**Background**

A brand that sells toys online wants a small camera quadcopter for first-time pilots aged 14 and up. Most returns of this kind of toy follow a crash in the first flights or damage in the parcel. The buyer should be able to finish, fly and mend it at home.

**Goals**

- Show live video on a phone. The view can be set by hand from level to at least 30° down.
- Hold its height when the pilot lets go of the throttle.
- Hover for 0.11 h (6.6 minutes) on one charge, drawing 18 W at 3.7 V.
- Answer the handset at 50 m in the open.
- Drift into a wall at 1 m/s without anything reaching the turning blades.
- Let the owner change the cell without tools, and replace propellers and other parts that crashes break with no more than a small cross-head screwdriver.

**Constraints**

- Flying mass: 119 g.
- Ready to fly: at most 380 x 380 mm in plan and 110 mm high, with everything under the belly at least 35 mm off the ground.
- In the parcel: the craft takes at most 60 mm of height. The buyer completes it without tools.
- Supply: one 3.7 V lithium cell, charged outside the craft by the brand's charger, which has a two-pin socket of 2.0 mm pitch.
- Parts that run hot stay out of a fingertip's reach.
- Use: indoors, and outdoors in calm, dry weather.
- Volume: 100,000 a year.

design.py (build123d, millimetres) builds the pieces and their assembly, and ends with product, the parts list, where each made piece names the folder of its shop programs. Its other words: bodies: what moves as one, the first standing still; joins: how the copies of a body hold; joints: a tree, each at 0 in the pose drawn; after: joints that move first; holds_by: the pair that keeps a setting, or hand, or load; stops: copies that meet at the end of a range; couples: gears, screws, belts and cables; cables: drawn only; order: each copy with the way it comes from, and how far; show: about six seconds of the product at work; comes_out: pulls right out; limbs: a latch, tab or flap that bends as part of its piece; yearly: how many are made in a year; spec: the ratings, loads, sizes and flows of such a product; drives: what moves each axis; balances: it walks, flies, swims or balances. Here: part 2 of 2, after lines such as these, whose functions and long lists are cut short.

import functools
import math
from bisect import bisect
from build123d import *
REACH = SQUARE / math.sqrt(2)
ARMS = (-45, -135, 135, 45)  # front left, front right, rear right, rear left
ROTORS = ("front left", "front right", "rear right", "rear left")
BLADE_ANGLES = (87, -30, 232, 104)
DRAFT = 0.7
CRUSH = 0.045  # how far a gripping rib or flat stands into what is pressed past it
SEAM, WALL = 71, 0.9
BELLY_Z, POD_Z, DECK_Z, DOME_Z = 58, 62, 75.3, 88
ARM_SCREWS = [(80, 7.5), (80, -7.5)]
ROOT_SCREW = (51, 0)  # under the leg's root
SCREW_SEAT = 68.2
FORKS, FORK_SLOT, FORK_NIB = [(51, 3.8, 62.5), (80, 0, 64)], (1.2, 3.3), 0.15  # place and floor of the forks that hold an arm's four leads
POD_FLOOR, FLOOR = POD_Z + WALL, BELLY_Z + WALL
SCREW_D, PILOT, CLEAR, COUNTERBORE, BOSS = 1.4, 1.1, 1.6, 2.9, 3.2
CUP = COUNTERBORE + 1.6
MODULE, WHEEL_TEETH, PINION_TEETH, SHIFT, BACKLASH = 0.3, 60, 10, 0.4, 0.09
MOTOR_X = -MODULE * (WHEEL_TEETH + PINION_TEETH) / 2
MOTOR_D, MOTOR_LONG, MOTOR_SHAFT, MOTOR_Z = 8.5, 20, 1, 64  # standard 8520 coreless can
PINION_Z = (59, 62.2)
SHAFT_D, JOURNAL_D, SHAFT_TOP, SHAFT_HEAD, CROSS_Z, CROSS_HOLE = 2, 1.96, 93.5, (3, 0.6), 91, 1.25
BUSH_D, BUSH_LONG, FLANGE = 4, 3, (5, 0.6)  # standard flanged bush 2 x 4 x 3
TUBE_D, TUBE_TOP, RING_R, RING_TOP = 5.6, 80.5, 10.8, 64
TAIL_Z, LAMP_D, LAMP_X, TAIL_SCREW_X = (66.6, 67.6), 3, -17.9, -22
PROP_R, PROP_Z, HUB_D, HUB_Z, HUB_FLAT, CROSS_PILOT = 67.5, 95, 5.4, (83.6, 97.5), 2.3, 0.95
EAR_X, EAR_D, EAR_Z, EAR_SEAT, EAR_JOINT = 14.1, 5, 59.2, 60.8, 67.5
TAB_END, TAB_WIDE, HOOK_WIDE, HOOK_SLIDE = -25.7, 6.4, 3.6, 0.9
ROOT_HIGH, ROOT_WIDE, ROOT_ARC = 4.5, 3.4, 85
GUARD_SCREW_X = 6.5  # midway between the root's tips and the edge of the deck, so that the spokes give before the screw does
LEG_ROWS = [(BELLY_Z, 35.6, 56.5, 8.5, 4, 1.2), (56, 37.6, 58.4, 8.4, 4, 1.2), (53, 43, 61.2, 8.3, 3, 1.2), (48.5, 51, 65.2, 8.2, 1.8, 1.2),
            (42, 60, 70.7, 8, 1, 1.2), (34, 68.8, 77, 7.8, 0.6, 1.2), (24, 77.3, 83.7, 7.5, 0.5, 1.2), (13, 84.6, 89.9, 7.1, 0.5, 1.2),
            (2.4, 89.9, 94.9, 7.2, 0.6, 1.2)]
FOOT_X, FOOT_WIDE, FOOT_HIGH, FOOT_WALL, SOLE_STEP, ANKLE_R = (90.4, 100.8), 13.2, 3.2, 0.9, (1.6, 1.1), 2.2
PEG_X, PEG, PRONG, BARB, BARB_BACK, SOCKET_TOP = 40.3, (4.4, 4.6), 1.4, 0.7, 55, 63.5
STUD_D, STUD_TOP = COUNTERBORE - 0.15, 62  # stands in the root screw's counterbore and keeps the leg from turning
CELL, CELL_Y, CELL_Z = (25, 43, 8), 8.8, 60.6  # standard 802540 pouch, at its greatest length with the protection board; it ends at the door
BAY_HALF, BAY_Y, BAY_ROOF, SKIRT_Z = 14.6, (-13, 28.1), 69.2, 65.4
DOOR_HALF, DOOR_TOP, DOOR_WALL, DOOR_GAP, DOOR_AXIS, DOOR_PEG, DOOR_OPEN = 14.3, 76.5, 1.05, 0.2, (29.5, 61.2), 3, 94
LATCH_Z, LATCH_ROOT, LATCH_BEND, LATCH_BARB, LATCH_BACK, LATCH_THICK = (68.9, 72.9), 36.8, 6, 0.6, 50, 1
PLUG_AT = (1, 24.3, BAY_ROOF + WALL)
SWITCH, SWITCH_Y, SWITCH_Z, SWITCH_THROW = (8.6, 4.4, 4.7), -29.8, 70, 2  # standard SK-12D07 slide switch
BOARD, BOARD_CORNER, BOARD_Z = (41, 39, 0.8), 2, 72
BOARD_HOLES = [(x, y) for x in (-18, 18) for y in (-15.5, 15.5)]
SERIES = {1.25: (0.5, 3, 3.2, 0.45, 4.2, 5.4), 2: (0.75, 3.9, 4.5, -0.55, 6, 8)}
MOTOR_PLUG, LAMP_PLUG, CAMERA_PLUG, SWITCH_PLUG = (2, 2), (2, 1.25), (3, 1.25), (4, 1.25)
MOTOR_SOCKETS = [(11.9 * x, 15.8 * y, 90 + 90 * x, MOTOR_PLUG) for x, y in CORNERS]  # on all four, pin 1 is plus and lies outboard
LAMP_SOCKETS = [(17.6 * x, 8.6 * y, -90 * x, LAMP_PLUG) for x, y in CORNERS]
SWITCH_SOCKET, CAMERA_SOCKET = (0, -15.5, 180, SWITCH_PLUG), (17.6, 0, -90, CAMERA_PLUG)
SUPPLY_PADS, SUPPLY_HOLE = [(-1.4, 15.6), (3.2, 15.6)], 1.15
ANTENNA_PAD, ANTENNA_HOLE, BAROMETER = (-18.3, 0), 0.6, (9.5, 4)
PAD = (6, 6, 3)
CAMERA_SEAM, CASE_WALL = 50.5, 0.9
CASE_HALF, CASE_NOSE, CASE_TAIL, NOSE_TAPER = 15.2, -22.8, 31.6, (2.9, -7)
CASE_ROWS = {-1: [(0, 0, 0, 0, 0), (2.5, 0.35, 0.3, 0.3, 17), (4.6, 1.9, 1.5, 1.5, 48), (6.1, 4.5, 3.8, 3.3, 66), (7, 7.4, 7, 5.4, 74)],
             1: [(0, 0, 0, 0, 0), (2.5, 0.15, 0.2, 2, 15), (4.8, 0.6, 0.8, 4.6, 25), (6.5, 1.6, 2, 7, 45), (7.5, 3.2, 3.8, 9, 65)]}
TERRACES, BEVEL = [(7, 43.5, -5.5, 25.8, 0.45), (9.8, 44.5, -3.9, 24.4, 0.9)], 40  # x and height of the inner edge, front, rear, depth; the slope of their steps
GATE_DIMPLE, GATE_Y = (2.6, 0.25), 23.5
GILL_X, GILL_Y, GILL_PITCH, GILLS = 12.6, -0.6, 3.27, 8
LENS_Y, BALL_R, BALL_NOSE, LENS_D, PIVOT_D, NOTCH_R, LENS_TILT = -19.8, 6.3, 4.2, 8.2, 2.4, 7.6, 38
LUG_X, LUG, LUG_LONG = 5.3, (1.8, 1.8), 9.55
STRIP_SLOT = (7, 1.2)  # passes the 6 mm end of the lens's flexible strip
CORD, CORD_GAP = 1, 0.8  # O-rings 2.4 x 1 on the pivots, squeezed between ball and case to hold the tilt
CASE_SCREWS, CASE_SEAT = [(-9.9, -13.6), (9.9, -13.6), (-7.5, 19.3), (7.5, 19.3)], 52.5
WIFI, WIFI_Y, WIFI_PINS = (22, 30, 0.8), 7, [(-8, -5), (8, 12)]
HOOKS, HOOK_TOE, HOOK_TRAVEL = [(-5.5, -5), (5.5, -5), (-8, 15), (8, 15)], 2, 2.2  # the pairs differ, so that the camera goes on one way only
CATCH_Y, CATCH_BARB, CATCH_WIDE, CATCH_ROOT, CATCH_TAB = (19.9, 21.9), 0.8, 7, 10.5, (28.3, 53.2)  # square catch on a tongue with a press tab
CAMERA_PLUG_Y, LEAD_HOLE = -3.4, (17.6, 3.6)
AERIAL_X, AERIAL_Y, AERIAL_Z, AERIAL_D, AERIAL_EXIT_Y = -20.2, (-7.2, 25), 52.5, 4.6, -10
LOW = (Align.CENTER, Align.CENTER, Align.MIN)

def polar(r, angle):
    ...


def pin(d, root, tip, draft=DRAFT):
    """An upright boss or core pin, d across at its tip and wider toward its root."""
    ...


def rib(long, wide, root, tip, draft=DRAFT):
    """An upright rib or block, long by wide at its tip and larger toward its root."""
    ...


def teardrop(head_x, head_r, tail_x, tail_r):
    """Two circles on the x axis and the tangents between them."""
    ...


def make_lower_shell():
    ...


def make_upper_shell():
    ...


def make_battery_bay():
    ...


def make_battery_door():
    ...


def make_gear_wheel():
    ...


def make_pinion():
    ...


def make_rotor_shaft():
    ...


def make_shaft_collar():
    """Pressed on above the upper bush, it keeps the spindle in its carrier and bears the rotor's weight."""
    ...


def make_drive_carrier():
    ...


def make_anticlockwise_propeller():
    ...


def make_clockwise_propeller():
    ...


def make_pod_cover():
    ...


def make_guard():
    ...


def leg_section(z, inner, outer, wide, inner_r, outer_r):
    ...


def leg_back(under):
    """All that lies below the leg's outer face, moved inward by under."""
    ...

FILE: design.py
def make_leg():
    with BuildPart() as groove:
        with BuildSketch():
            add(teardrop(-60, 3.6, -87.9, 2.3).mirror(Plane.YZ))
        extrude(amount=BELLY_Z, dir=(0, 0, 1), taper=0.55)
        add(leg_back(1.35), mode=Mode.INTERSECT)
    with BuildPart() as pocket:  # cores the root from its hidden side
        with BuildSketch(Plane.XY.offset(BELLY_Z + 1).rotated((180, 0, 0))):
            with Locations((49.4, 0)):
                RectangleRounded(12.2, 6.4, 1)
        extrude(amount=14, taper=1)
        split(bisect_by=Plane((43, 0, 54.4), z_dir=(0.6, 0, 1)), keep=Keep.TOP)
        with Locations(ROOT_SCREW):
            add([rib(0.9, 8, BELLY_Z - 14, BELLY_Z + 1), pin(STUD_D + 0.4, BELLY_Z - 14, BELLY_Z + 1)], mode=Mode.SUBTRACT)
    with BuildPart() as leg:
        loft([leg_section(*row) for row in LEG_ROWS])
        with BuildPart() as foot:
            with BuildSketch(Plane.XY.offset(FOOT_HIGH).rotated((180, 0, 0))):
                with Locations((FOOT_X[1] - FOOT_WIDE / 2, 0)):
                    Circle(FOOT_WIDE / 2)
                    Rectangle(FOOT_WIDE, FOOT_WIDE, align=(Align.MAX, Align.CENTER))
                with Locations((FOOT_X[0], 0)):
                    Rectangle(FOOT_WIDE, 2 * FOOT_WIDE, align=(Align.MAX, Align.CENTER), mode=Mode.SUBTRACT)
            extrude(amount=FOOT_HIGH, taper=3)
            with BuildSketch(Plane.XZ), Locations((FOOT_X[0], 0)):  # step across the sole
                Polygon((-1, 0), (SOLE_STEP[0] + 0.5, 0), (SOLE_STEP[0], SOLE_STEP[1]), (-1, SOLE_STEP[1]), align=None)
            extrude(amount=FOOT_WIDE, both=True, mode=Mode.SUBTRACT)
            fillet([e for e in foot.faces().sort_by(Axis.Z)[-1].edges() if (e @ 0.5).X > FOOT_X[0] + 1], 0.3)
        with BuildSketch(Plane.YZ.offset(FOOT_X[0] + 0.2)):  # the leg's sides blend into the foot
            reach = LEG_ROWS[-1][3] / 2 - 0.1 + ANKLE_R
            with Locations((0, FOOT_HIGH)):
                Rectangle(2 * reach - 0.8, 2 * ANKLE_R - 0.4)
            with Locations((0, FOOT_HIGH + ANKLE_R)), GridLocations(2 * reach, 0, 2, 1):
                Circle(ANKLE_R, mode=Mode.SUBTRACT)
        extrude(amount=2.4)
        with BuildSketch(Plane.XY.offset(FOOT_HIGH)):  # cores the toe from above
            with Locations((FOOT_X[1] - FOOT_WIDE / 2, 0)):
                Circle(FOOT_WIDE / 2 - FOOT_WALL)
            with Locations((LEG_ROWS[-1][2] + 0.4, 0)):
                Rectangle(FOOT_WIDE, FOOT_WIDE, align=(Align.MAX, Align.CENTER), mode=Mode.SUBTRACT)
        extrude(amount=FOOT_WALL - FOOT_HIGH, taper=3, mode=Mode.SUBTRACT)
        add([groove.part, pocket.part], mode=Mode.SUBTRACT)
        with Locations(ROOT_SCREW):
            add(pin(STUD_D, BELLY_Z - 1, STUD_TOP))
        chamfer(leg.faces().sort_by(Axis.Z)[-1].edges(), 0.4)
        with Locations((PEG_X, 0)):  # dimple in the heel
            add(pin(1.1, BELLY_Z - 6, BELLY_Z - 2.9), mode=Mode.SUBTRACT)
        with BuildSketch(Plane.YZ.offset(PEG_X)):  # split peg: a thumb pushes it in; its barbs' ramped backs hold the leg up, and let go at a straight pull of about 35 N
            a, b, neck = PEG[1] / 2 - PRONG, PEG[1] / 2, SOCKET_TOP - 0.1
            crest = neck + BARB / math.tan(math.radians(BARB_BACK))
            Polygon((a, BELLY_Z), (b, BELLY_Z), (b, neck), (b + BARB, crest), (b + BARB, crest + 0.4), (b - 0.3, crest + 2.4), (a + 0.1, crest + 2.4), align=None)
            mirror(about=Plane.YZ)
        extrude(amount=PEG[0] / 2, both=True)
    return leg.part


# ---- Camera
@functools.cache
def case_body(side, inset=0.0):
    """The camera case below (-1) or above (1) its seam; with an inset, what lies that far under its surface."""
    sections = []
    for k, (high, flank, nose, tail, slope) in enumerate(CASE_ROWS[side]):
        across, down = polar(inset, slope)
        half, front, rear = CASE_HALF - flank - across, CASE_NOSE + nose + across, CASE_TAIL - tail - across * (1 + 0.4 * (side > 0))
        right = [(half - NOSE_TAPER[0], front), (half, NOSE_TAPER[1]), (half, rear)]
        with BuildSketch(Plane.XY.offset(CAMERA_SEAM + side * (high - (inset if k == 4 else down)))) as section:
            Polygon(*right, *[(-x, y) for x, y in right[::-1]], align=None)
            fillet([v for v in section.vertices() if abs(v.Y - NOSE_TAPER[1]) < 0.1], 30)
            fillet([v for v in section.vertices() if min(abs(v.Y - front), abs(v.Y - rear)) < 0.1], 3 - inset / 2)
        sections.append(section.sketch.face().outer_wire())
    return Solid.make_loft(sections)


def terrace(edge, high, front, rear, floor, under=0.0):
    """The bevelled recess of both flanks, down to the surface that lies floor under the skin; with under, all that lies so near it."""
    with BuildPart() as recess:
        with BuildSketch(Plane.XY.offset(CAMERA_SEAM - 9)):
            Polygon((edge - 2, front + 0.4 - under), (edge + 10, front - 3.2 - under), (edge + 10, rear + 3.2 + under), (edge - 2, rear - 0.4 + under), align=None)
        extrude(amount=6.2 + floor + under, taper=3)
        split(bisect_by=Plane((edge, 0, high), z_dir=(-math.tan(math.radians(BEVEL)), 0, 1)).offset(under), keep=Keep.BOTTOM)
        mirror(about=Plane.YZ)
        add(case_body(-1, floor + under), mode=Mode.SUBTRACT)
    return recess.part


def pivot_seats():
    with BuildPart() as seats:
        with Locations(Plane.YZ), Locations((LENS_Y, CAMERA_SEAM)):
            Cylinder(PIVOT_D / 2 + 0.1, 2 * NOTCH_R + 4.6, rotation=(0, 0, 70))
    return seats.part


def lens_notch():
    with BuildPart() as notch:
        with BuildSketch(Plane.XY.offset(CAMERA_SEAM - 8)):
            SlotCenterPoint((0, LENS_Y - 4), (0, LENS_Y + 0.4), 2 * NOTCH_R + 0.2)
        extrude(amount=9, taper=DRAFT)
    return notch.part


def make_camera_bottom():
    low, board = CAMERA_SEAM - 7, CAMERA_SEAM - WIFI[2]
    with BuildPart() as room:
        add(case_body(-1, CASE_WALL))
        for row in TERRACES:
            add(terrace(*row, CASE_WALL), mode=Mode.SUBTRACT)
        with BuildPart(mode=Mode.SUBTRACT):
            with Locations((0, GATE_Y)):
                add(pin(GATE_DIMPLE[0], low + CASE_WALL / 2, low + CASE_WALL + GATE_DIMPLE[1], 45))
            with Locations(*CASE_SCREWS[:2]):
                add(pin(BOSS, low, CAMERA_SEAM + 1))
            with Locations(*CASE_SCREWS[2:]):
                add(pin(BOSS - 0.2, low, board))
            with Locations(*WIFI_PINS):
                add(pin(2.3, low, board))
            with Locations((0, LENS_Y - 0.6)), GridLocations(2 * NOTCH_R + 0.8, 0, 2, 1):
                add(rib(1.8, 6, low, CAMERA_SEAM + 1))
            with Locations((LUG_X, LENS_Y + LUG_LONG - 1.3)):  # the lens's level stop
                add(rib(LUG[0], 3, low, CAMERA_SEAM - LUG[1] / 2 - 0.05))
    with BuildPart() as case:
        add(case_body(-1))
        for row in TERRACES:
            add(terrace(*row), mode=Mode.SUBTRACT)
        with Locations((0, GATE_Y)):
            add(pin(GATE_DIMPLE[0] - 0.8, low - 0.1, low + GATE_DIMPLE[1], 55), mode=Mode.SUBTRACT)
        add(room.part, mode=Mode.SUBTRACT)
        with Locations(*WIFI_PINS):
            add(pin(1.3, board, CAMERA_SEAM + 0.4, 0))
        add(lens_notch(), mode=Mode.SUBTRACT)
        add(pivot_seats(), mode=Mode.SUBTRACT)
        with BuildPart(mode=Mode.SUBTRACT):
            with Locations(*CASE_SCREWS):
                add(pin(PILOT, CASE_SEAT - 6.7, CAMERA_SEAM + 1, 0))
            with BuildSketch(Plane.XY.offset(low)):
                for side in (1, -1):
                    with Locations(*[(side * GILL_X, GILL_Y + k * GILL_PITCH) for k in range(GILLS)]):
                        Rectangle(1.9, 1, rotation=side * 12)
            extrude(amount=6)
    return case.part


def camera_ports():
    """The notches for the lens, the plug and the aerial's lead."""
    with BuildPart() as ports:
        with Locations((0, LENS_Y - 1.5)):
            add(rib(2 * NOTCH_R - 0.15, 10, CAMERA_SEAM - 1, CAMERA_SEAM + BALL_R + 0.2))
        with Locations((CASE_HALF, CAMERA_PLUG_Y)):
            add(rib(4, 5.9, CAMERA_SEAM - 1, CAMERA_SEAM + 3.5, 1))
        with Locations((-CASE_HALF, AERIAL_EXIT_Y)):
            add(rib(5, 2, CAMERA_SEAM - 1, CAMERA_SEAM + 1.3, 1))
    return ports.part


def tab_room(top):
    """The notch in the tail, into which the catch's tab is pressed."""
    return Pos(0, CASE_TAIL - 2) * rib(CATCH_WIDE + 2, 8, CAMERA_SEAM - 1, top, 0)


def make_camera_top():
    top = BELLY_Z
    with BuildPart() as room:
        add(case_body(1, CASE_WALL))
        with BuildPart(mode=Mode.SUBTRACT):
            with Locations(*CASE_SCREWS):
                add([pin(CUP, top, CASE_SEAT - 1), pin(BOSS, top, CAMERA_SEAM - 1)])
            with Locations((0, LENS_Y - 0.6)), GridLocations(2 * NOTCH_R + 0.8, 0, 2, 1):
                add(rib(1.8, 6, top, CAMERA_SEAM - 1))
    with BuildPart() as case:
        add(case_body(1))
        add(room.part, mode=Mode.SUBTRACT)
        add(camera_ports(), mode=Mode.SUBTRACT)
        add(pivot_seats(), mode=Mode.SUBTRACT)
        with BuildPart(mode=Mode.SUBTRACT):
            with Locations(*CASE_SCREWS):
                add([pin(COUNTERBORE, top + 1, CASE_SEAT), pin(CLEAR, CAMERA_SEAM - 1, top, 0)])
            with BuildSketch(Plane.XY.offset(top - CASE_WALL - 0.3)):  # windows under the hooks
                with Locations(*[(x, y - 0.6 - HOOK_TOE / 2) for x, y in HOOKS]):
                    Rectangle(4, HOOK_TOE)
            extrude(amount=2)
            with BuildSketch(Plane((0, CATCH_ROOT, CAMERA_SEAM - 1))):  # two slits free the catch's tongue, down to the tail
                with GridLocations(CATCH_WIDE + 1, 0, 2, 1):
                    Rectangle(1, CASE_TAIL, align=(Align.CENTER, Align.MIN))
            extrude(amount=top - CAMERA_SEAM + 2)
            add(tab_room(CATCH_TAB[1]))
        for x, y in HOOKS:
            with BuildSketch(Plane((x, y, 0), x_dir=(0, 1, 0), z_dir=(1, 0, 0))):
                toe = -0.6 - HOOK_TOE
                Polygon((-0.6, top), (0.6, top), (0.6, FLOOR + 1.25), (toe, FLOOR + 1.25), (toe, FLOOR + 0.35), (toe + 0.6, FLOOR + 0.15), (-0.6, FLOOR + 0.15), align=None)
            extrude(amount=2, both=True)
        with BuildSketch(Plane.YZ):  # the barb, ramped in front and square behind, and the tab that a nail presses down to free it
            (front, back), (y, z) = CATCH_Y, CATCH_TAB
            Polygon((front, top), (back, top), (back, top + CATCH_BARB), (back - 0.5, top + CATCH_BARB), align=None)
            Polygon((y, z), (CASE_TAIL, z), (CASE_TAIL, z + 1.3), (CASE_TAIL - 0.8, z + 1.3), (CASE_TAIL - 1.2, z + CASE_WALL), (y - 0.5, z + CASE_WALL), align=None)
        extrude(amount=CATCH_WIDE / 2, both=True)
    return case.part


def strip_slot():
    return Plane.XZ * rib(*STRIP_SLOT, -1.9, -BALL_R - 0.5, 0.55)


def make_lens_ball():
    """About its pivot, looking toward -y."""
    with BuildPart() as ball:
        with BuildSketch() as profile:
            with BuildLine():
                RadiusArc((0, BALL_R), (BALL_R, 0), BALL_R)
                Polyline((BALL_R, 0), (BALL_R - 0.15, -BALL_NOSE), (LENS_D / 2 + 0.6, -BALL_NOSE), (LENS_D / 2 + 0.2, 0.4 - BALL_NOSE), (LENS_D / 2 + 0.1, 2), (2.8, 2), (2.2, 4.2), (0, 4.2), (0, BALL_R))
            make_face()
            fillet(profile.vertices().group_by(Axis.Y)[0].sort_by(Axis.X)[-1], 0.8)
        revolve(axis=Axis.Y)
        for side in (1, -1):
            with Locations(Plane((side * (BALL_R - 1), 0, 0), z_dir=(side, 0, 0))):
                Cylinder(PIVOT_D / 2 + CORD, NOTCH_R - CORD_GAP - BALL_R + 1, align=LOW)
                Cylinder(PIVOT_D / 2, NOTCH_R - BALL_R + 3, align=LOW)
        with Locations(Plane.XZ):
            with PolarLocations(LENS_D / 2 + 0.6 - CRUSH, 4, 45):  # ribs that grip the lens
                add(pin(1.2, -2.2, 2, 0))
            with Locations((LUG_X, 0)):
                add(rib(*LUG, 0, -LUG_LONG, 0.55))
        add(strip_slot(), mode=Mode.SUBTRACT)
    return ball.part


# ---- Flight board and its pad
def socket_pins(socket):
    x, y, turn, (ways, pitch) = socket
    return [(x + dx, y + dy) for dx, dy in (polar((k - (ways - 1) / 2) * pitch, turn) for k in range(ways))]


def make_flight_board():
    with BuildPart() as board:
        with BuildSketch():
            RectangleRounded(BOARD[0], BOARD[1], BOARD_CORNER)
            with Locations(*BOARD_HOLES):
                Circle(CLEAR / 2, mode=Mode.SUBTRACT)
            with Locations(*SUPPLY_PADS):
                Circle(SUPPLY_HOLE / 2, mode=Mode.SUBTRACT)
            with Locations(ANTENNA_PAD):
                Circle(ANTENNA_HOLE / 2, mode=Mode.SUBTRACT)
            for socket in (*MOTOR_SOCKETS, *LAMP_SOCKETS, SWITCH_SOCKET, CAMERA_SOCKET):
                ways, pitch = socket[3]
                with Locations(*socket_pins(socket)):
                    Circle(SERIES[pitch][0] / 2, mode=Mode.SUBTRACT)
        extrude(amount=BOARD[2])
    return board.part


def make_barometer_pad():
    with BuildPart() as pad:
        with BuildSketch():
            RectangleRounded(PAD[0], PAD[1], 1)
        extrude(amount=PAD[2])
    return pad.part


# ---- Bought parts
def make_screw(d, long):
    head, high = round(1.9 * d, 1), round(0.83 * d, 2)
    with BuildPart() as screw:
        with BuildSketch(Plane.XZ):
            Polygon((0, -long), (0.1 * d, -long), (d / 2, 0.8 * d - long), (d / 2, 0), (head / 2, 0), (head / 2, 0.58 * high), (0.35 * head, high), (0, high), align=None)
        revolve(axis=Axis.Z)
        with Locations((0, 0, high)), PolarLocations(0, 2, 0, 180):
            Box(0.55 * head, 0.13 * head, high, mode=Mode.SUBTRACT)
    return screw.part


def make_bush():
    """The flange's seat is at z = 0, the body above it."""
    with BuildPart() as bush:
        add([pin(FLANGE[0], 0, -FLANGE[1], 0), pin(BUSH_D, 0, BUSH_LONG - FLANGE[1], 0)])
        add(pin(SHAFT_D, -1, BUSH_LONG, 0), mode=Mode.SUBTRACT)
    return bush.part


def make_friction_ring():
    with BuildPart() as ring:
        Torus((PIVOT_D + CORD) / 2, CORD / 2)
    return ring.part


def make_motor_can():
    with BuildPart() as can:
        add(pin(MOTOR_D, 0, MOTOR_LONG, 0))
        chamfer(can.edges().filter_by(GeomType.CIRCLE), 0.3)
        add(pin(MOTOR_SHAFT + 0.04, -1, 12.1, 0), mode=Mode.SUBTRACT)
    return can.part


def make_motor_rotor():
    with BuildPart() as rotor:
        add(pin(MOTOR_SHAFT, PINION_Z[0] - MOTOR_Z, 12, 0))
    return rotor.part


def make_lamp():
    with BuildPart() as lamp:
        add(pin(LAMP_D, 0, 5.2, 0))
        fillet(lamp.faces().sort_by(Axis.Z)[-1].edges(), 1.45)
        add(pin(3.8, 0, 1, 0))
        with GridLocations(0, 2.5, 1, 2):
            add(rib(0.5, 0.5, 0, -4, 0))
    return lamp.part


def make_socket(ways, pitch):
    hole, beyond, wide, shift, high, _ = SERIES[pitch]
    long = (ways - 1) * pitch + beyond
    with BuildPart() as socket:
        with Locations((0, shift)):
            add(rib(long, wide, 0, high, 0))
            add(rib(long - 1, wide - 0.9, 1.3, high, 0), mode=Mode.SUBTRACT)
        with Locations((0, shift + wide / 2 - 0.25)):  # keyway
            add(rib(1, 1, 2, high, 0), mode=Mode.SUBTRACT)
        with GridLocations(pitch, 0, ways, 1):
            add(pin(hole - 0.1, 0, -BOARD[2] - 0.8, 0))
    return socket.part


def make_plug(ways, pitch):
    _, beyond, wide, shift, high, mated = SERIES[pitch]
    long = (ways - 1) * pitch + beyond
    with BuildPart() as plug:
        with Locations((0, shift)):
            add([rib(long - 0.98, wide - 0.88, 1.3, high, 0), rib(long, wide - 0.4, high, mated, 0)])
        with Locations((0, shift + wide / 2 - 0.35)):
            add(rib(0.9, 0.5, 2.1, high, 0))
    return plug.part


def make_cell():
    with BuildPart() as cell:
        Box(*CELL, align=LOW)
        fillet(cell.edges(), 1.2)
    return cell.part


def make_supply_socket():
    with BuildPart() as socket:
        Box(8, 6.4, 4.4, align=LOW)
        with Locations((-2, 0, 0.7)):
            Box(4, 5, 3, align=LOW, mode=Mode.SUBTRACT)
    return socket.part


def make_cell_plug():
    with BuildPart() as plug:
        with Locations((-2, 0, 0.69)):
            Box(4, 5.02, 3.02, align=LOW)
        with Locations((-5, 0, 0.4)):
            Box(2, 5.8, 3.6, align=LOW)
    return plug.part


def make_switch_body():
    with BuildPart() as body:
        Box(*SWITCH, align=LOW)
        with Locations((0, -SWITCH[1] / 2, SWITCH[2] / 2)):
            Box(2 + SWITCH_THROW, 1.2, 2.1, mode=Mode.SUBTRACT)
            with Locations((0, 1.6, 0)):
                Box(4 + SWITCH_THROW, 2, 2.9, mode=Mode.SUBTRACT)
        with Locations((0, SWITCH[1] / 2 + 1, SWITCH[2] / 2)), GridLocations(2, 0, 3, 1):
            Box(0.6, 2, 0.3)
    return body.part


def make_switch_slider():
    with BuildPart() as slider:
        with Locations((SWITCH_THROW / 2, -SWITCH[1] / 2, SWITCH[2] / 2)):
            with Locations((0, 1.6, 0)):
                Box(4, 1.9, 2.8)
            with Locations((0, -1.5, 0)):
                Box(2, 5, 2)
    return slider.part


def make_wifi_module():
    """The top of its board is at z = 0."""
    with BuildPart() as module:
        with BuildSketch():
            with Locations((0, WIFI_Y)):
                RectangleRounded(WIFI[0], WIFI[1], 1.5)
            with Locations(*CASE_SCREWS[2:]):
                Circle(CLEAR / 2, mode=Mode.SUBTRACT)
            with Locations(*WIFI_PINS):
                Circle(0.75, mode=Mode.SUBTRACT)
        extrude(amount=-WIFI[2])
        with Locations((-1.5, 7)):  # radio under its shield
            Box(14, 14, 1.8, align=LOW)
        with Locations((0, 5, -WIFI[2] - 1)):  # video processor
            Box(8, 8, 1, align=LOW)
        with Locations((0, -5.5)):  # socket of the lens strip
            Box(7, 3, 1.2, align=LOW)
        with Locations((11.2, CAMERA_PLUG_Y)):  # socket of the lead
            Box(5.6, 5.5, 3.2, align=LOW)
        with Locations((12.5, CAMERA_PLUG_Y, 0.45)):
            Box(3, 4.5, 2.3, align=LOW, mode=Mode.SUBTRACT)
    return module.part


def make_camera_plug():
    with BuildPart() as plug:
        with Locations((12.5, 0, 0.44)):
            Box(3, 4.52, 2.32, align=LOW)
        with Locations((16.2, 0, 0.2)):
            Box(4.4, 5.6, 2.8, align=LOW)
    return plug.part


def make_lens_module():
    with BuildPart() as lens:
        with BuildSketch():
            Polygon((0, 2), (0, 1.2 - BALL_NOSE), (1.2, 1.2 - BALL_NOSE), (2.4, 0.2 - BALL_NOSE), (3.5, 0.2 - BALL_NOSE), (3.5, -2), (LENS_D / 2, -2), (LENS_D / 2, 2), align=None)
        revolve(axis=Axis.Y)
    return lens.part


def make_aerial():
    with BuildPart() as sleeve:
        with BuildSketch():
            r, (a, b) = AERIAL_D / 2, AERIAL_Y
            Polygon((0.4, a), (r - 0.5, a), (r, a + 0.6), (r, b - 4.5), (1.4, b - 1), (1.4, b), (0.4, b), align=None)
        revolve(axis=Axis.Y)
    return sleeve.part


# ---- Places
ARM_AT = [Location((0, 0, 0), a) for a in ARMS]
POD_AT = [Location(polar(REACH, a), a) for a in ARMS]
ROTOR_AT = [Location(polar(REACH, a), turn) for a, turn in zip(ARMS, BLADE_ANGLES)]
UPWARD = Rot(180, 0, 0)
BOARD_TOP = BOARD_Z + BOARD[2]
on_board = lambda socket: Location((*socket[:2], BOARD_TOP), socket[2])

if __name__ == "__main__":
    cover, guard, leg, carrier = make_pod_cover(), make_guard(), make_leg(), make_drive_carrier()
    wheel, pinion, shaft, bush, collar = make_gear_wheel(), make_pinion(), make_rotor_shaft(), make_bush(), make_shaft_collar()
    clockwise, anticlockwise = make_clockwise_propeller(), make_anticlockwise_propeller()
    can, armature, lamp = make_motor_can(), make_motor_rotor(), make_lamp()
    motor_socket, motor_plug, lamp_socket, lamp_plug = make_socket(*MOTOR_PLUG), make_plug(*MOTOR_PLUG), make_socket(*LAMP_PLUG), make_plug(*LAMP_PLUG)
    screw_4, screw_6, screw_8, screw_10 = (make_screw(SCREW_D, long) for long in (4, 6, 8, 10))
    cross_screw, ring = make_screw(1.2, 5), make_friction_ring()
    assembly = Compound(children=[
        Location() * make_lower_shell(),  # Lower shell-1
        Location() * make_upper_shell(),  # Upper shell-1
        Location() * make_battery_bay(),  # Battery bay-1
        Location() * make_battery_door(),  # Battery door-1
        *[at * cover for at in POD_AT],  # Pod cover
        *[at * guard for at in POD_AT],  # Guard
        *[at * leg for at in ARM_AT],  # Leg
        *[at * carrier for at in POD_AT],  # Drive carrier
        *[at * Pos(0, 0, POD_FLOOR) * bush for at in POD_AT],  # Bush
        *[at * Pos(0, 0, TUBE_TOP) * UPWARD * bush for at in POD_AT],  # Bush
        *[at * collar for at in POD_AT],  # Shaft collar
        *[at * shaft for at in ROTOR_AT],  # Rotor shaft
        *[at * wheel for at in POD_AT],  # Gear wheel
        *[at * Pos(MOTOR_X, 0) * pinion for at in POD_AT],  # Pinion
        *[at * Pos(MOTOR_X, 0, MOTOR_Z) * can for at in POD_AT],  # Motor
        *[at * Pos(MOTOR_X, 0, MOTOR_Z) * armature for at in POD_AT],  # Motor rotor
        *[at * Pos(LAMP_X, 0, TAIL_Z[1] + 1) * UPWARD * lamp for at in POD_AT],  # Lamp
        ROTOR_AT[0] * clockwise,  # Front clockwise propeller-1
        ROTOR_AT[1] * anticlockwise,  # Front anticlockwise propeller-1
        ROTOR_AT[2] * clockwise,  # Rear clockwise propeller-1
        ROTOR_AT[3] * anticlockwise,  # Rear anticlockwise propeller-1
        *[at * Pos(0, -HUB_FLAT, CROSS_Z) * Rot(90, 0, 0) * cross_screw for at in ROTOR_AT],  # Propeller screw
        *[at * Pos(x, y, SCREW_SEAT) * UPWARD * screw_6 for at in ARM_AT for x, y in (*ARM_SCREWS, ROOT_SCREW)],  # Shell screw
        *[at * Pos(EAR_X, 0, EAR_SEAT) * UPWARD * screw_10 for at in POD_AT],  # Cover screw
        *[at * Pos(TAIL_SCREW_X, 0, TAIL_Z[1]) * screw_4 for at in POD_AT],  # Carrier screw
        *[at * Pos(GUARD_SCREW_X, 0, DECK_Z + ROOT_HIGH) * screw_10 for at in POD_AT],  # Guard screw
        Pos(0, 0, BOARD_Z) * make_flight_board(),  # Flight board-1
        *[Pos(x, y, BOARD_TOP) * screw_8 for x, y in BOARD_HOLES],  # Board screw
        *[on_board(at) * motor_socket for at in MOTOR_SOCKETS],  # Motor socket
        *[on_board(at) * motor_plug for at in MOTOR_SOCKETS],  # Motor plug
        *[on_board(at) * lamp_socket for at in LAMP_SOCKETS],  # Two-pin socket
        *[on_board(at) * lamp_plug for at in LAMP_SOCKETS],  # Two-pin plug
        on_board(CAMERA_SOCKET) * make_socket(*CAMERA_PLUG),  # Three-pin socket-1
        on_board(CAMERA_SOCKET) * make_plug(*CAMERA_PLUG),  # Three-pin plug-1
        on_board(SWITCH_SOCKET) * make_socket(*SWITCH_PLUG),  # Four-pin socket-1
        on_board(SWITCH_SOCKET) * make_plug(*SWITCH_PLUG),  # Four-pin plug-1
        Pos(*BAROMETER, BOARD_TOP) * make_barometer_pad(),  # Barometer pad-1
        Pos(0, SWITCH_Y, SWITCH_Z) * make_switch_body(),  # Switch-1
        Pos(0, SWITCH_Y, SWITCH_Z) * make_switch_slider(),  # Switch slider-1
        Pos(0, CELL_Y, CELL_Z) * make_cell(),  # Cell-1
        Pos(*PLUG_AT) * make_supply_socket(),  # Supply socket-1
        Pos(*PLUG_AT) * make_cell_plug(),  # Cell plug-1
        Location() * make_camera_bottom(),  # Camera bottom-1
        Location() * make_camera_top(),  # Camera top-1
        Pos(0, LENS_Y, CAMERA_SEAM) * make_lens_ball(),  # Lens ball-1
        Pos(0, LENS_Y, CAMERA_SEAM) * make_lens_module(),  # Lens module-1
        *[Pos(side * (NOTCH_R - CORD_GAP / 2), LENS_Y, CAMERA_SEAM) * Rot(0, 90, 0) * ring for side in (1, -1)],  # Friction ring
        Pos(0, 0, CAMERA_SEAM) * make_wifi_module(),  # WiFi module-1
        Pos(0, CAMERA_PLUG_Y, CAMERA_SEAM) * make_camera_plug(),  # Camera plug-1
        Pos(AERIAL_X, 0, AERIAL_Z) * make_aerial(),  # Aerial-1
        *[Pos(x, y, CASE_SEAT) * screw_6 for x, y in CASE_SCREWS],  # Camera screw
    ])


# ---- Wiring
def wire(d, colour, points, start, end, bodies=("frame", "frame")):
    """A lead through points, leaving and arriving in the given directions."""
    points = [Vector(p) for p in points]
    ways = [Vector(start), *((b - a).normalized() + (c - b).normalized() for a, b, c in zip(points, points[1:], points[2:])), Vector(end)]
    on = [bodies[0]] + [bodies[1]] * (len(points) - 1)
    return {"d": d, "finish": f"{colour} plastic", "through": [[body, [round(v, 2) for v in p], [round(v, 3) for v in w.normalized()]] for body, p, w in zip(on, points, ways)]}


UP, DOWN = (0, 0, 1), (0, 0, -1)
PLUG_TOP, MOTOR_PLUG_TOP = (BOARD_TOP + SERIES[pitch][-1] for _, pitch in (LAMP_PLUG, MOTOR_PLUG))


def arm_wires(k):
    """The two leads of a motor and the two of a lamp, from their plugs through both forks of an arm."""
    out = lambda *p: Vector(*p).rotate(Axis.Z, ARMS[k])
    across = lambda p: Vector(p).rotate(Axis.Z, -ARMS[k]).Y
    forks = lambda high: [(x + dx, y, floor + high) for x, y, floor in FORKS for dx in (-2, 0, 2)]
    leads = []
    for j, p in zip((-1, 1), sorted(socket_pins(MOTOR_SOCKETS[k]), key=across)):
        plus = p == socket_pins(MOTOR_SOCKETS[k])[0]
        colour = (("blue", "red"), ("black", "white"))[k % 2][plus]
        bend = Vector(p).rotate(Axis.Z, -ARMS[k]) + (3, 0, MOTOR_PLUG_TOP + 2.7)
        way = [bend, (29, 0.6 * bend.Y + 1.8, 78.5), (39, 4.4 + 0.5 * j, 68.4 + 0.3 * j), *forks(2.2 + 0.5 * j),
               (89, 0.6 * j, 70.5), (94.2, 0.6 * j, 77.5), (96.9, 0.6 * j, 82.8), (99.4, 0.7 * j, 85.2), (REACH + MOTOR_X - 2.4, 0.9 * j, MOTOR_Z + MOTOR_LONG)]
        leads.append(wire(1, colour, [(*p, MOTOR_PLUG_TOP), *(out(*q) for q in way)], UP, out(1, 0, -0.8)))
    for j, p in zip((-1, 1), sorted(socket_pins(LAMP_SOCKETS[k]), key=across)):
        colour = "yellow" if p == socket_pins(LAMP_SOCKETS[k])[0] else "white"
        bend = Vector(p).rotate(Axis.Z, -ARMS[k]) + (3, 0, PLUG_TOP + 2.4)
        way = [bend, (29, 0.6 * bend.Y + 1.8, 76), (39, 4.4 + 0.4 * j, 66.4), *forks(0.63 + 0.3 * j), (88.5, 1.25 * j, 68), (92.5, 1.25 * j, 70.8), (REACH + LAMP_X - 0.25, 1.25 * j, TAIL_Z[1] + 3.6)]
        leads.append(wire(0.6, colour, [(*p, PLUG_TOP), *(out(*q) for q in way)], UP, out(1, 0, 0)))
    return leads

def body_wires():
    leads, rear, (px, py, level) = [], CELL_Y + CELL[1] / 2, Vector(PLUG_AT) + (0, 0, 2.2)
    for j, colour, (x, y) in zip((-1, 1), ("red", "black"), SUPPLY_PADS[::-1]):
        # The cell has 30 mm of lead and the board 50, so the plugs are mated in the hand, outside the door; both leads then lie above the cell's way
        slack = [(5, 32.2, 67.6 + 0.8 * j), (-1, 32.3, 70.6 + 0.8 * j), (-6.5, 32.7, level - 0.6 + 0.8 * j), (-10.3 + 0.8 * j, 29, level + 0.4 * j)]
        leads.append(wire(1.4, colour, [(9.5, rear, 65 + 0.8 * j), *slack, (px - 6, py + j, level)], (-0.4, 1, 0.2), (1, 0, 0), ("cell", "frame")))
        slack = [(9.6, py + j, 76.6), (5, py - 0.5 + j, 81), (-2, py - 2.5 + j, 81.6), (-5.8 - 0.8 * j, 16, 82.4), (x - 4.4, 9 - 0.8 * j, 82.4), (x, 9.6, 80), (x, y - 1.4, 77)]
        leads.append(wire(1.4, colour, [(px + 4, py + j, level), *slack, (x, y, BOARD_TOP)], (1, 0, 0), DOWN))
    for tag, (x, y) in zip((2, 0), socket_pins(SWITCH_SOCKET)[::3]):
        leads.append(wire(0.7, "red", [(tag, SWITCH_Y + SWITCH[1] / 2 + 2, SWITCH_Z + SWITCH[2] / 2), (tag, -22, 75.5), (x, -21, 79), (x, -18.2, 81.3), (x, y, PLUG_TOP)], (0, 1, 0), DOWN))
    for j, colour, (x, y) in zip((1, 0, -1), ("black", "red", "yellow"), socket_pins(CAMERA_SOCKET)):
        z = CAMERA_SEAM + 1.6
        loop = [(18.4, CAMERA_PLUG_Y + CAMERA_PLUG[1] * j, z), (24, -4.6 + j, z - 0.6 + 0.4 * j), (29.3 - 0.3 * j, 3, z - 0.6 + 0.9 * j), (25, 10.3 + 0.3 * j, z + 0.8 * j), (19.6, 6.8 + 1.1 * j, 53.8)]
        inside = [(LEAD_HOLE[0], LEAD_HOLE[1] + 1.2 * j, FLOOR), (18.6, 3.2 + 1.2 * j, 65), (22, 2.4 + 1.2 * j, 70.5), (23.2, 1.2 + y, 77.5), (20.5, 0.3 + y, 81.4), (x, y, PLUG_TOP)]
        leads.append(wire(0.8, colour, loop + inside, (1, 0, 0), DOWN))
    # The lens's flexible strip, the aerial's stiff lead, which carries the sleeve and ends as a whisker, and the receiver's quarter-wave wire; both aerials end free
    leads.append(wire(0.2, "#b8742a", [(0, LENS_Y + 2, CAMERA_SEAM), (0, LENS_Y + BALL_R + 0.5, CAMERA_SEAM), (0, -10.2, CAMERA_SEAM + 3), (0, -7, CAMERA_SEAM + 0.7)], (0, 1, 0), (0, 1, -0.3), ("lens", "frame")))
    loop = [(-9.5, -6.5, CAMERA_SEAM + 0.4), (-12.4, AERIAL_EXIT_Y + 0.5, CAMERA_SEAM + 0.6), (-CASE_HALF, AERIAL_EXIT_Y - 0.4, CAMERA_SEAM + 0.65),
            (-19.5, -16, 51.5), (-23.6, -20.6, 52), (-26.6, -17.8, 52.5), (-22.4, -11.6, AERIAL_Z)]
    sleeve = [(AERIAL_X, y, AERIAL_Z) for y in (AERIAL_Y[0], AERIAL_Y[0] + 3, AERIAL_Y[1] - 3, AERIAL_Y[1])]
    leads.append(wire(0.8, "grey", [*loop, *sleeve, (-16.4, 33.5, 52), (-11.4, 43.4, 52), (-6.8, 46.3, 52)], (-0.6, -1, 0), (1, 0.3, 0)))
    leads.append(wire(0.7, "black", [(*ANTENNA_PAD, BOARD_TOP), (-21.5, 0, 76), (-25.5, -3, 71), (-26, -12, 64.5), (-28, -20, 63)], UP, (-0.5, -1, 0)))
    return leads


# ---- The product
def moulded(folder, material, finish="black plastic"):
    return {"folder": folder, "material": material, "finish": finish}


def bought(name, material, finish, grams):
    return {"bought": name, "material": material, "finish": finish, "grams": grams}


def each(name, numbers=(1, 2, 3, 4)):
    return [f"{name}-{n}" for n in numbers]


def outward(k, x, y=0, z=0):
    return [round(v, 4) for v in Vector(x, y, z).rotate(Axis.Z, ARMS[k])]


def put(copies, way, travel):
    return {"put": [copies] if isinstance(copies, str) else copies, "from": list(way), "travel": travel}


def drive_steps(n):
    return [{"group": f"spindle {n}", "steps": [{"put": [f"Rotor shaft-{n}"]}, put(f"Gear wheel-{n}", UP, 40)]},
            {"group": f"motor {n}", "steps": [{"put": [f"Motor-{n}", f"Motor rotor-{n}"]}, put(f"Pinion-{n}", DOWN, 8)]},
            {"group": f"drive {n}", "steps": [{"put": [f"Drive carrier-{n}"]}, put(f"Bush-{n}", DOWN, 8), put(f"Bush-{n + 4}", UP, 8), put(f"Lamp-{n}", UP, 15),
                                              put(f"@motor {n}", UP, 25), put(f"@spindle {n}", DOWN, 40), put(f"Shaft collar-{n}", UP, 15)]},
            put(f"@drive {n}", UP, 25)]


PROPELLERS = ["Front clockwise propeller-1", "Front anticlockwise propeller-1", "Rear clockwise propeller-1", "Rear anticlockwise propeller-1"]
FOUR = list(enumerate(ROTORS, 1))
SOCKETS = [*each("Motor socket"), *each("Two-pin socket"), "Three-pin socket-1", "Four-pin socket-1"]
PLUGS = [socket.replace("socket", "plug") for socket in SOCKETS]
DOOR_ASIDE = {"aside": {"Battery door-1": [0, 14, -24]}}
MOTOR_NAME = "coreless DC motor 8520, 8.5 x 20 mm, 3.7 V 8 W, 50000 rpm"
SWITCH_NAME = "slide switch SK-12D07, 0.5 A"
YELLOW = "#f0cd1e plastic"
fly = lambda turns: {f"{name} rotor": 360 * turns * (-1) ** n for n, name in FOUR}

product = {
    "name": "Toy camera quadcopter",
    "yearly": 100000,
    "balances": True,
    "pieces": {
        "Lower shell": moulded("lower_shell", "ABS"),
        "Upper shell": moulded("upper_shell", "ABS"),
        "Battery bay": moulded("battery_bay", "ABS"),
        "Battery door": moulded("battery_door", "ABS"),
        "Pod cover": moulded("pod_cover", "PP", "#dfe4e4 plastic"),
        "Guard": moulded("guard", "PP"),
        "Leg": moulded("leg", "PP"),
        "Drive carrier": moulded("drive_carrier", "PA6"),
        "Gear wheel": moulded("gear_wheel", "acetal (POM)", "white plastic"),
        "Shaft collar": moulded("shaft_collar", "acetal (POM)", "white plastic"),
        "Pinion": moulded("pinion", "PA6", "#e6d8c8 plastic"),
        "Front clockwise propeller": moulded("clockwise_propeller", "PP", YELLOW),
        "Front anticlockwise propeller": moulded("anticlockwise_propeller", "PP", YELLOW),
        "Rear clockwise propeller": moulded("clockwise_propeller", "PP"),
        "Rear anticlockwise propeller": moulded("anticlockwise_propeller", "PP"),
        "Camera bottom": moulded("camera_bottom", "ABS"),
        "Camera top": moulded("camera_top", "ABS"),
        "Lens ball": moulded("lens_ball", "ABS"),
        "Rotor shaft": {"folder": "rotor_shaft", "material": "stainless steel 304", "finish": "stainless steel"},
        "Flight board": {"folder": "flight_board", "material": "FR4", "finish": "green plastic"},
        "Barometer pad": {"folder": "barometer_pad", "material": "foam", "finish": "dark grey foam"},
        "Bush": bought("oiled sintered bronze flanged bush 2 x 4 x 3", "sintered bronze", "bronze", 0.22),
        "Motor": bought(MOTOR_NAME, "steel", "nickel", 4.8),
        "Motor rotor": bought(MOTOR_NAME, "steel", "steel", 0.1),
        "Friction ring": {"bought": "ORING 2.4x1"},
        "Lamp": {"bought": "LED 3", "finish": "clear"},
        "Propeller screw": {"bought": "TAPPING 1.2x5"},
        "Shell screw": {"bought": "TAPPING 1.4x6"},
        "Cover screw": {"bought": "TAPPING 1.4x10"},
        "Carrier screw": {"bought": "TAPPING 1.4x4"},
        "Guard screw": {"bought": "TAPPING 1.4x10"},
        "Board screw": {"bought": "TAPPING 1.4x8"},
        "Camera screw": {"bought": "TAPPING 1.4x6"},
        "Motor socket": bought("board header 2.0 mm, 2 pins, 3 A", "PA6", "white plastic", 0.13),
        "Motor plug": bought("crimp plug 2.0 mm, 2 pins, 3 A", "PA6", "white plastic", 0.09),
        "Two-pin socket": bought("board header 1.25 mm, 2 pins, 2.5 A", "PA6", "white plastic", 0.07),
        "Two-pin plug": bought("crimp plug 1.25 mm, 2 pins, 2.5 A", "PA6", "white plastic", 0.04),
        "Three-pin socket": bought("board header 1.25 mm, 3 pins, 2 A", "PA6", "white plastic", 0.09),
        "Three-pin plug": bought("crimp plug 1.25 mm, 3 pins, 2 A", "PA6", "white plastic", 0.05),
        "Four-pin socket": bought("board header 1.25 mm, 4 pins, 2 A", "PA6", "white plastic", 0.11),
        "Four-pin plug": bought("crimp plug 1.25 mm, 4 pins, 2 A", "PA6", "white plastic", 0.06),
        "Switch": bought(SWITCH_NAME, "steel", "nickel", 0.35),
        "Switch slider": bought(SWITCH_NAME, "acetal (POM)", "black plastic", 0.05),
        "Cell": bought("lithium polymer pouch cell 802540, 3.7 V 650 mAh 25C, with protection board and thermistor", "aluminium", "silver", 16.5),
        "Supply socket": bought("battery lead socket 2.0 mm, 2 solid pins, 9 A", "PA6", "white plastic", 0.2),
        "Cell plug": bought("battery lead plug 2.0 mm, 2 solid pins, 9 A", "PA6", "white plastic", 0.15),
        "WiFi module": bought("WiFi video module 3.7 V 1 W, 480p", "FR4", "#1c4f8f plastic", 2.6),
        "Lens module": bought("camera lens module 0.3 megapixel on a flexible strip", "PC", "black plastic", 0.4),
        "Camera plug": bought("crimp plug 1.25 mm, 3 pins, with grip", "PA6", "white plastic", 0.08),
        "Aerial": bought("2.4 GHz sleeve dipole aerial", "PVC", "black plastic", 0.9),
    },
    "bodies": {
        "frame": ["Lower shell-1"],
        **{f"{name} rotor": [f"Rotor shaft-{n}", f"Gear wheel-{n}", f"Shaft collar-{n}", PROPELLERS[n - 1], f"Propeller screw-{n}"] for n, name in FOUR},
        **{f"{name} motor": [f"Motor rotor-{n}", f"Pinion-{n}"] for n, name in FOUR},
        "lens": ["Lens ball-1", "Lens module-1", *each("Friction ring", (1, 2))],
        "door": ["Battery door-1"],
        "cell": ["Cell-1"],
        "slider": ["Switch slider-1"],
    },
    "joins": [
        *[[f"{a}-{n}", f"{b}-{n}", "press"] for n, _ in FOUR for a, b in (("Gear wheel", "Rotor shaft"), ("Shaft collar", "Rotor shaft"), ("Pinion", "Motor rotor"), ("Motor", "Drive carrier"))],
        *[[f"Bush-{n + more}", f"Drive carrier-{n}", "press"] for n, _ in FOUR for more in (0, 4)],
        *[[f"{a}-{n}", f"Drive carrier-{n}", "glue"] for n, _ in FOUR for a in ("Motor", "Lamp")],
        *[[leg, "Lower shell-1", "snap"] for leg in each("Leg")],
        *[[socket, "Flight board-1", "solder"] for socket in SOCKETS],
        *[[plug, socket, "press"] for plug, socket in zip(PLUGS, SOCKETS)],
        ["Cell plug-1", "Supply socket-1", "press"],
        ["Camera plug-1", "WiFi module-1", "press"],
        ["Barometer pad-1", "Flight board-1", "glue"],
        ["Supply socket-1", "Battery bay-1", "rests"],
        ["Lens module-1", "Lens ball-1", "press"],
        ["Camera top-1", "Lower shell-1", "snap"],
    ],
    "joints": [
        *[{"name": f"{name} rotor", "type": "hinge", "on": "frame", "moves": f"{name} rotor", "at": outward(n - 1, REACH, 0, SEAM), "axis": UP} for n, name in FOUR],
        *[{"name": f"{name} motor", "type": "hinge", "on": "frame", "moves": f"{name} motor", "at": outward(n - 1, REACH + MOTOR_X, 0, SEAM), "axis": UP} for n, name in FOUR],
        {"name": "lens tilt", "type": "hinge", "on": "frame", "moves": "lens", "at": [0, LENS_Y, CAMERA_SEAM], "axis": [1, 0, 0], "range": [0, LENS_TILT], "holds_by": ["Friction ring-1", "Camera bottom-1"]},
        {"name": "door", "type": "hinge", "on": "frame", "moves": "door", "at": [0, *DOOR_AXIS], "axis": [-1, 0, 0], "range": [0, DOOR_OPEN],
         "after": {"left latch": LATCH_BEND, "right latch": LATCH_BEND}, "holds_by": ["Battery door-1", "Lower shell-1"]},
        {"name": "cell", "type": "slide", "on": "frame", "moves": "cell", "at": [0, CELL_Y, CELL_Z + CELL[2] / 2], "axis": [0, 1, 0], "range": [0, CELL[1] + 10], "comes_out": True,
         "after": {"left latch": LATCH_BEND, "right latch": LATCH_BEND, "door": DOOR_OPEN}},
        {"name": "switch", "type": "slide", "on": "frame", "moves": "slider", "at": [0, SWITCH_Y, SWITCH_Z + SWITCH[2] / 2], "axis": [-1, 0, 0], "range": [0, SWITCH_THROW], "holds_by": ["Switch slider-1", "Switch-1"]},
    ],
    "stops": [{"joint": "lens tilt", "at": 0, "between": ["Lens ball-1", "Camera bottom-1"]}, {"joint": "lens tilt", "at": LENS_TILT, "between": ["Lens ball-1", "Camera top-1"]},
              {"joint": "door", "at": DOOR_OPEN, "between": ["Battery door-1", "Lower shell-1"]}, {"joint": "cell", "at": 0, "between": ["Cell-1", "Battery bay-1"]}],
    # Open, the door rests with its heels on the sill, 3.2 mm from the hinge: 10 N on its edge puts 23 N on each 3 mm peg, which is 8 MPa; webs and ribs bear over 20 N on the edge.
    "limbs": [{"name": f"{name} latch", "of": "Battery door-1", "box": [[min(side * 12.5, side * 15.5), BAY_Y[1] - 0.5, LATCH_Z[0] - 0.1], [max(side * 12.5, side * 15.5), LATCH_ROOT, LATCH_Z[1] + 0.1]],
               "at": [side * (DOOR_HALF - 0.6), LATCH_ROOT, sum(LATCH_Z) / 2], "axis": [0, 0, -side], "range": [0, LATCH_BEND]} for name, side in (("left", 1), ("right", -1))],
    "couples": [{"follows": f"{name} motor", "drive": f"{name} rotor", "ratio": -WHEEL_TEETH / PINION_TEETH, "between": [f"Pinion-{n}", f"Gear wheel-{n}"]} for n, name in FOUR],
    # The motor (0.70 mN m per A, 0.30 ohm, 0.16 A idle) gives 1.08 mN m at 1.7 A and 1.43 mN m at 2.2 A, through 6 to 1 at 90%.
    # Hover takes 4,450 rpm, 4.7 mN m and 1.4 A: winding and idle losses are 0.9 W, and at 54 K/W the can runs about 50 K over the air; 1.7 A gives 66 K.
    # The can is therefore out of a finger's reach behind its grille, sits in a nylon sleeve, and has air between it and the ABS shell.
    # Full throttle, warm, gives 5,650 rpm and about 56 g a rotor: 1.65 times the weight in all, 1.45 on a half-spent cell.
    "drives": [{"joint": f"{name} rotor", "by": [f"Motor-{n}", f"Motor rotor-{n}"], "rated": 0.0058, "peak": 0.0077, "speed": 34200, "brake": False} for n, name in FOUR],
    # Rails: VBAT, 3.7 V from the cell, 4.5 A in hover and 9 A peak, by the 22 AWG lead to J11; it feeds the four motors. The cell's own protection board cuts a short.
    #   VSW, 3.7 V 0.35 A, from VBAT through the slide switch on J9; it feeds the lamps, the camera and the regulator.
    #   +3V0, 3.0 V 40 mA from U5; it feeds controller U1, inertial sensor U2, barometer U3 and radio U4, all on the board.
    # Motors: front left Q1 and J1, front right Q2 and J2, rear right Q3 and J3, rear left Q4 and J4; 2.2 A peak each, on 26 AWG leads in the arms.
    #   The four sockets have one pin-out: pin 1 is VBAT (red or white lead), pin 2 the switched return (blue or black lead).
    #   Each has a 3 A flyback diode (D1 to D4; under 0.2 W in hover, 0.8 W during a jam), a 20 milliohm shunt (R15 to R18) and a 3 A fuse (F1 to F4).
    # Lamps: Q5 and J5 to J8, 10 mA each, on 0.6 mm leads in the arms. Camera: J10, supply, ground and shutter signal, on the three-wire lead.
    # Stall: each shunt's voltage is smoothed over 0.5 ms and goes to its own input of U1, 27 counts an ampere; divided by the duty, it is that motor's current.
    #   U1 holds a motor to 3 A and the sum to 9 A; a motor that stays at its limit for 0.2 s is jammed, and all four are cut until the throttle has been shut.
    #   Should U1 fail to, the jammed motor draws about 6 A and blows its fuse.
    # Heat: U1 averages the square of each motor's current over 2 minutes, and lands the craft when it passes that of the rated 1.7 A.
    # Stop: the slide switch takes the supply from the controller, and resistors pull all four gates down. There are no brakes or encoders.
    "cables": [*(lead for k in range(4) for lead in arm_wires(k)), *body_wires()],
    "order": [
        {"put": ["Lower shell-1"]},
        *[step for n, _ in FOUR for step in drive_steps(n)],
        put(each("Carrier screw"), UP, 25),
        put("Battery door-1", UP, 20),
        put("Battery bay-1", UP, 20),
        {"group": "board", "steps": [{"put": ["Flight board-1"]}, put(SOCKETS, UP, 8), put("Barometer pad-1", UP, 8)]},
        put("@board", UP, 15),
        put(each("Board screw"), UP, 15),
        put(["Switch-1", "Switch slider-1"], UP, 12),
        put(PLUGS, UP, 8),  # each arm's leads are then pressed into its forks
        put("Upper shell-1", UP, 35),
        put(each("Shell screw", range(1, 13)), DOWN, 20),
        *[{"put": [f"Pod cover-{n}"], "path": [outward(n - 1, HOOK_SLIDE), [0, 0, -12]]} for n, _ in FOUR],
        put(each("Cover screw"), DOWN, 15),
        # The lens goes into the ball strip first; the strip's end is locked in the WiFi module's socket before the case is shut
        {"group": "lens", "steps": [{"put": ["Lens ball-1"]}, put("Lens module-1", (0, -1, 0), 10),
                                    put("Friction ring-1", (1, 0, 0), 6), put("Friction ring-2", (-1, 0, 0), 6)]},
        {"group": "camera", "steps": [{"put": ["Camera bottom-1"]}, put("WiFi module-1", UP, 10), put("@lens", UP, 15), put("Camera top-1", UP, 15),
                                      put(each("Camera screw"), UP, 15), put("Aerial-1", DOWN, 12), put("Camera plug-1", (1, 0, 0), 8)]},
        {"put": ["@camera"], "path": [[0, HOOK_TRAVEL, 0], [0, 0, -15]]},
        put(each("Guard"), UP, 25),
        put(each("Guard screw"), UP, 25),
        put(PROPELLERS, UP, 20),
        *[put(f"Propeller screw-{n}", (*polar(1, turn - 90), 0), 8) for n, turn in enumerate(BLADE_ANGLES, 1)],
        put(each("Leg"), DOWN, 15),  # for service they are pulled out first, which frees the four shell screws under their roots
        {**put("Cell-1", (0, 1, 0), CELL[1] + 10), **DOOR_ASIDE},
        {"group": "supply lead", "steps": [{"put": ["Supply socket-1"]}, put("Cell plug-1", (-1, 0, 0), 8)]},
        {**put("@supply lead", (0, 1, 0), 20), **DOOR_ASIDE},
    ],
    "show": [{"light": True, "seconds": 0.5}, {"move": fly(2), "seconds": 1.5}, {"move": {**fly(7), "lens tilt": 30}, "seconds": 2, "steady": True},
             {"move": {**fly(12), "lens tilt": 0}, "seconds": 2, "steady": True}],
    "spec": {"grams": 119, "volts": 3.7, "watts": 18, "run_hours": 0.11},
}
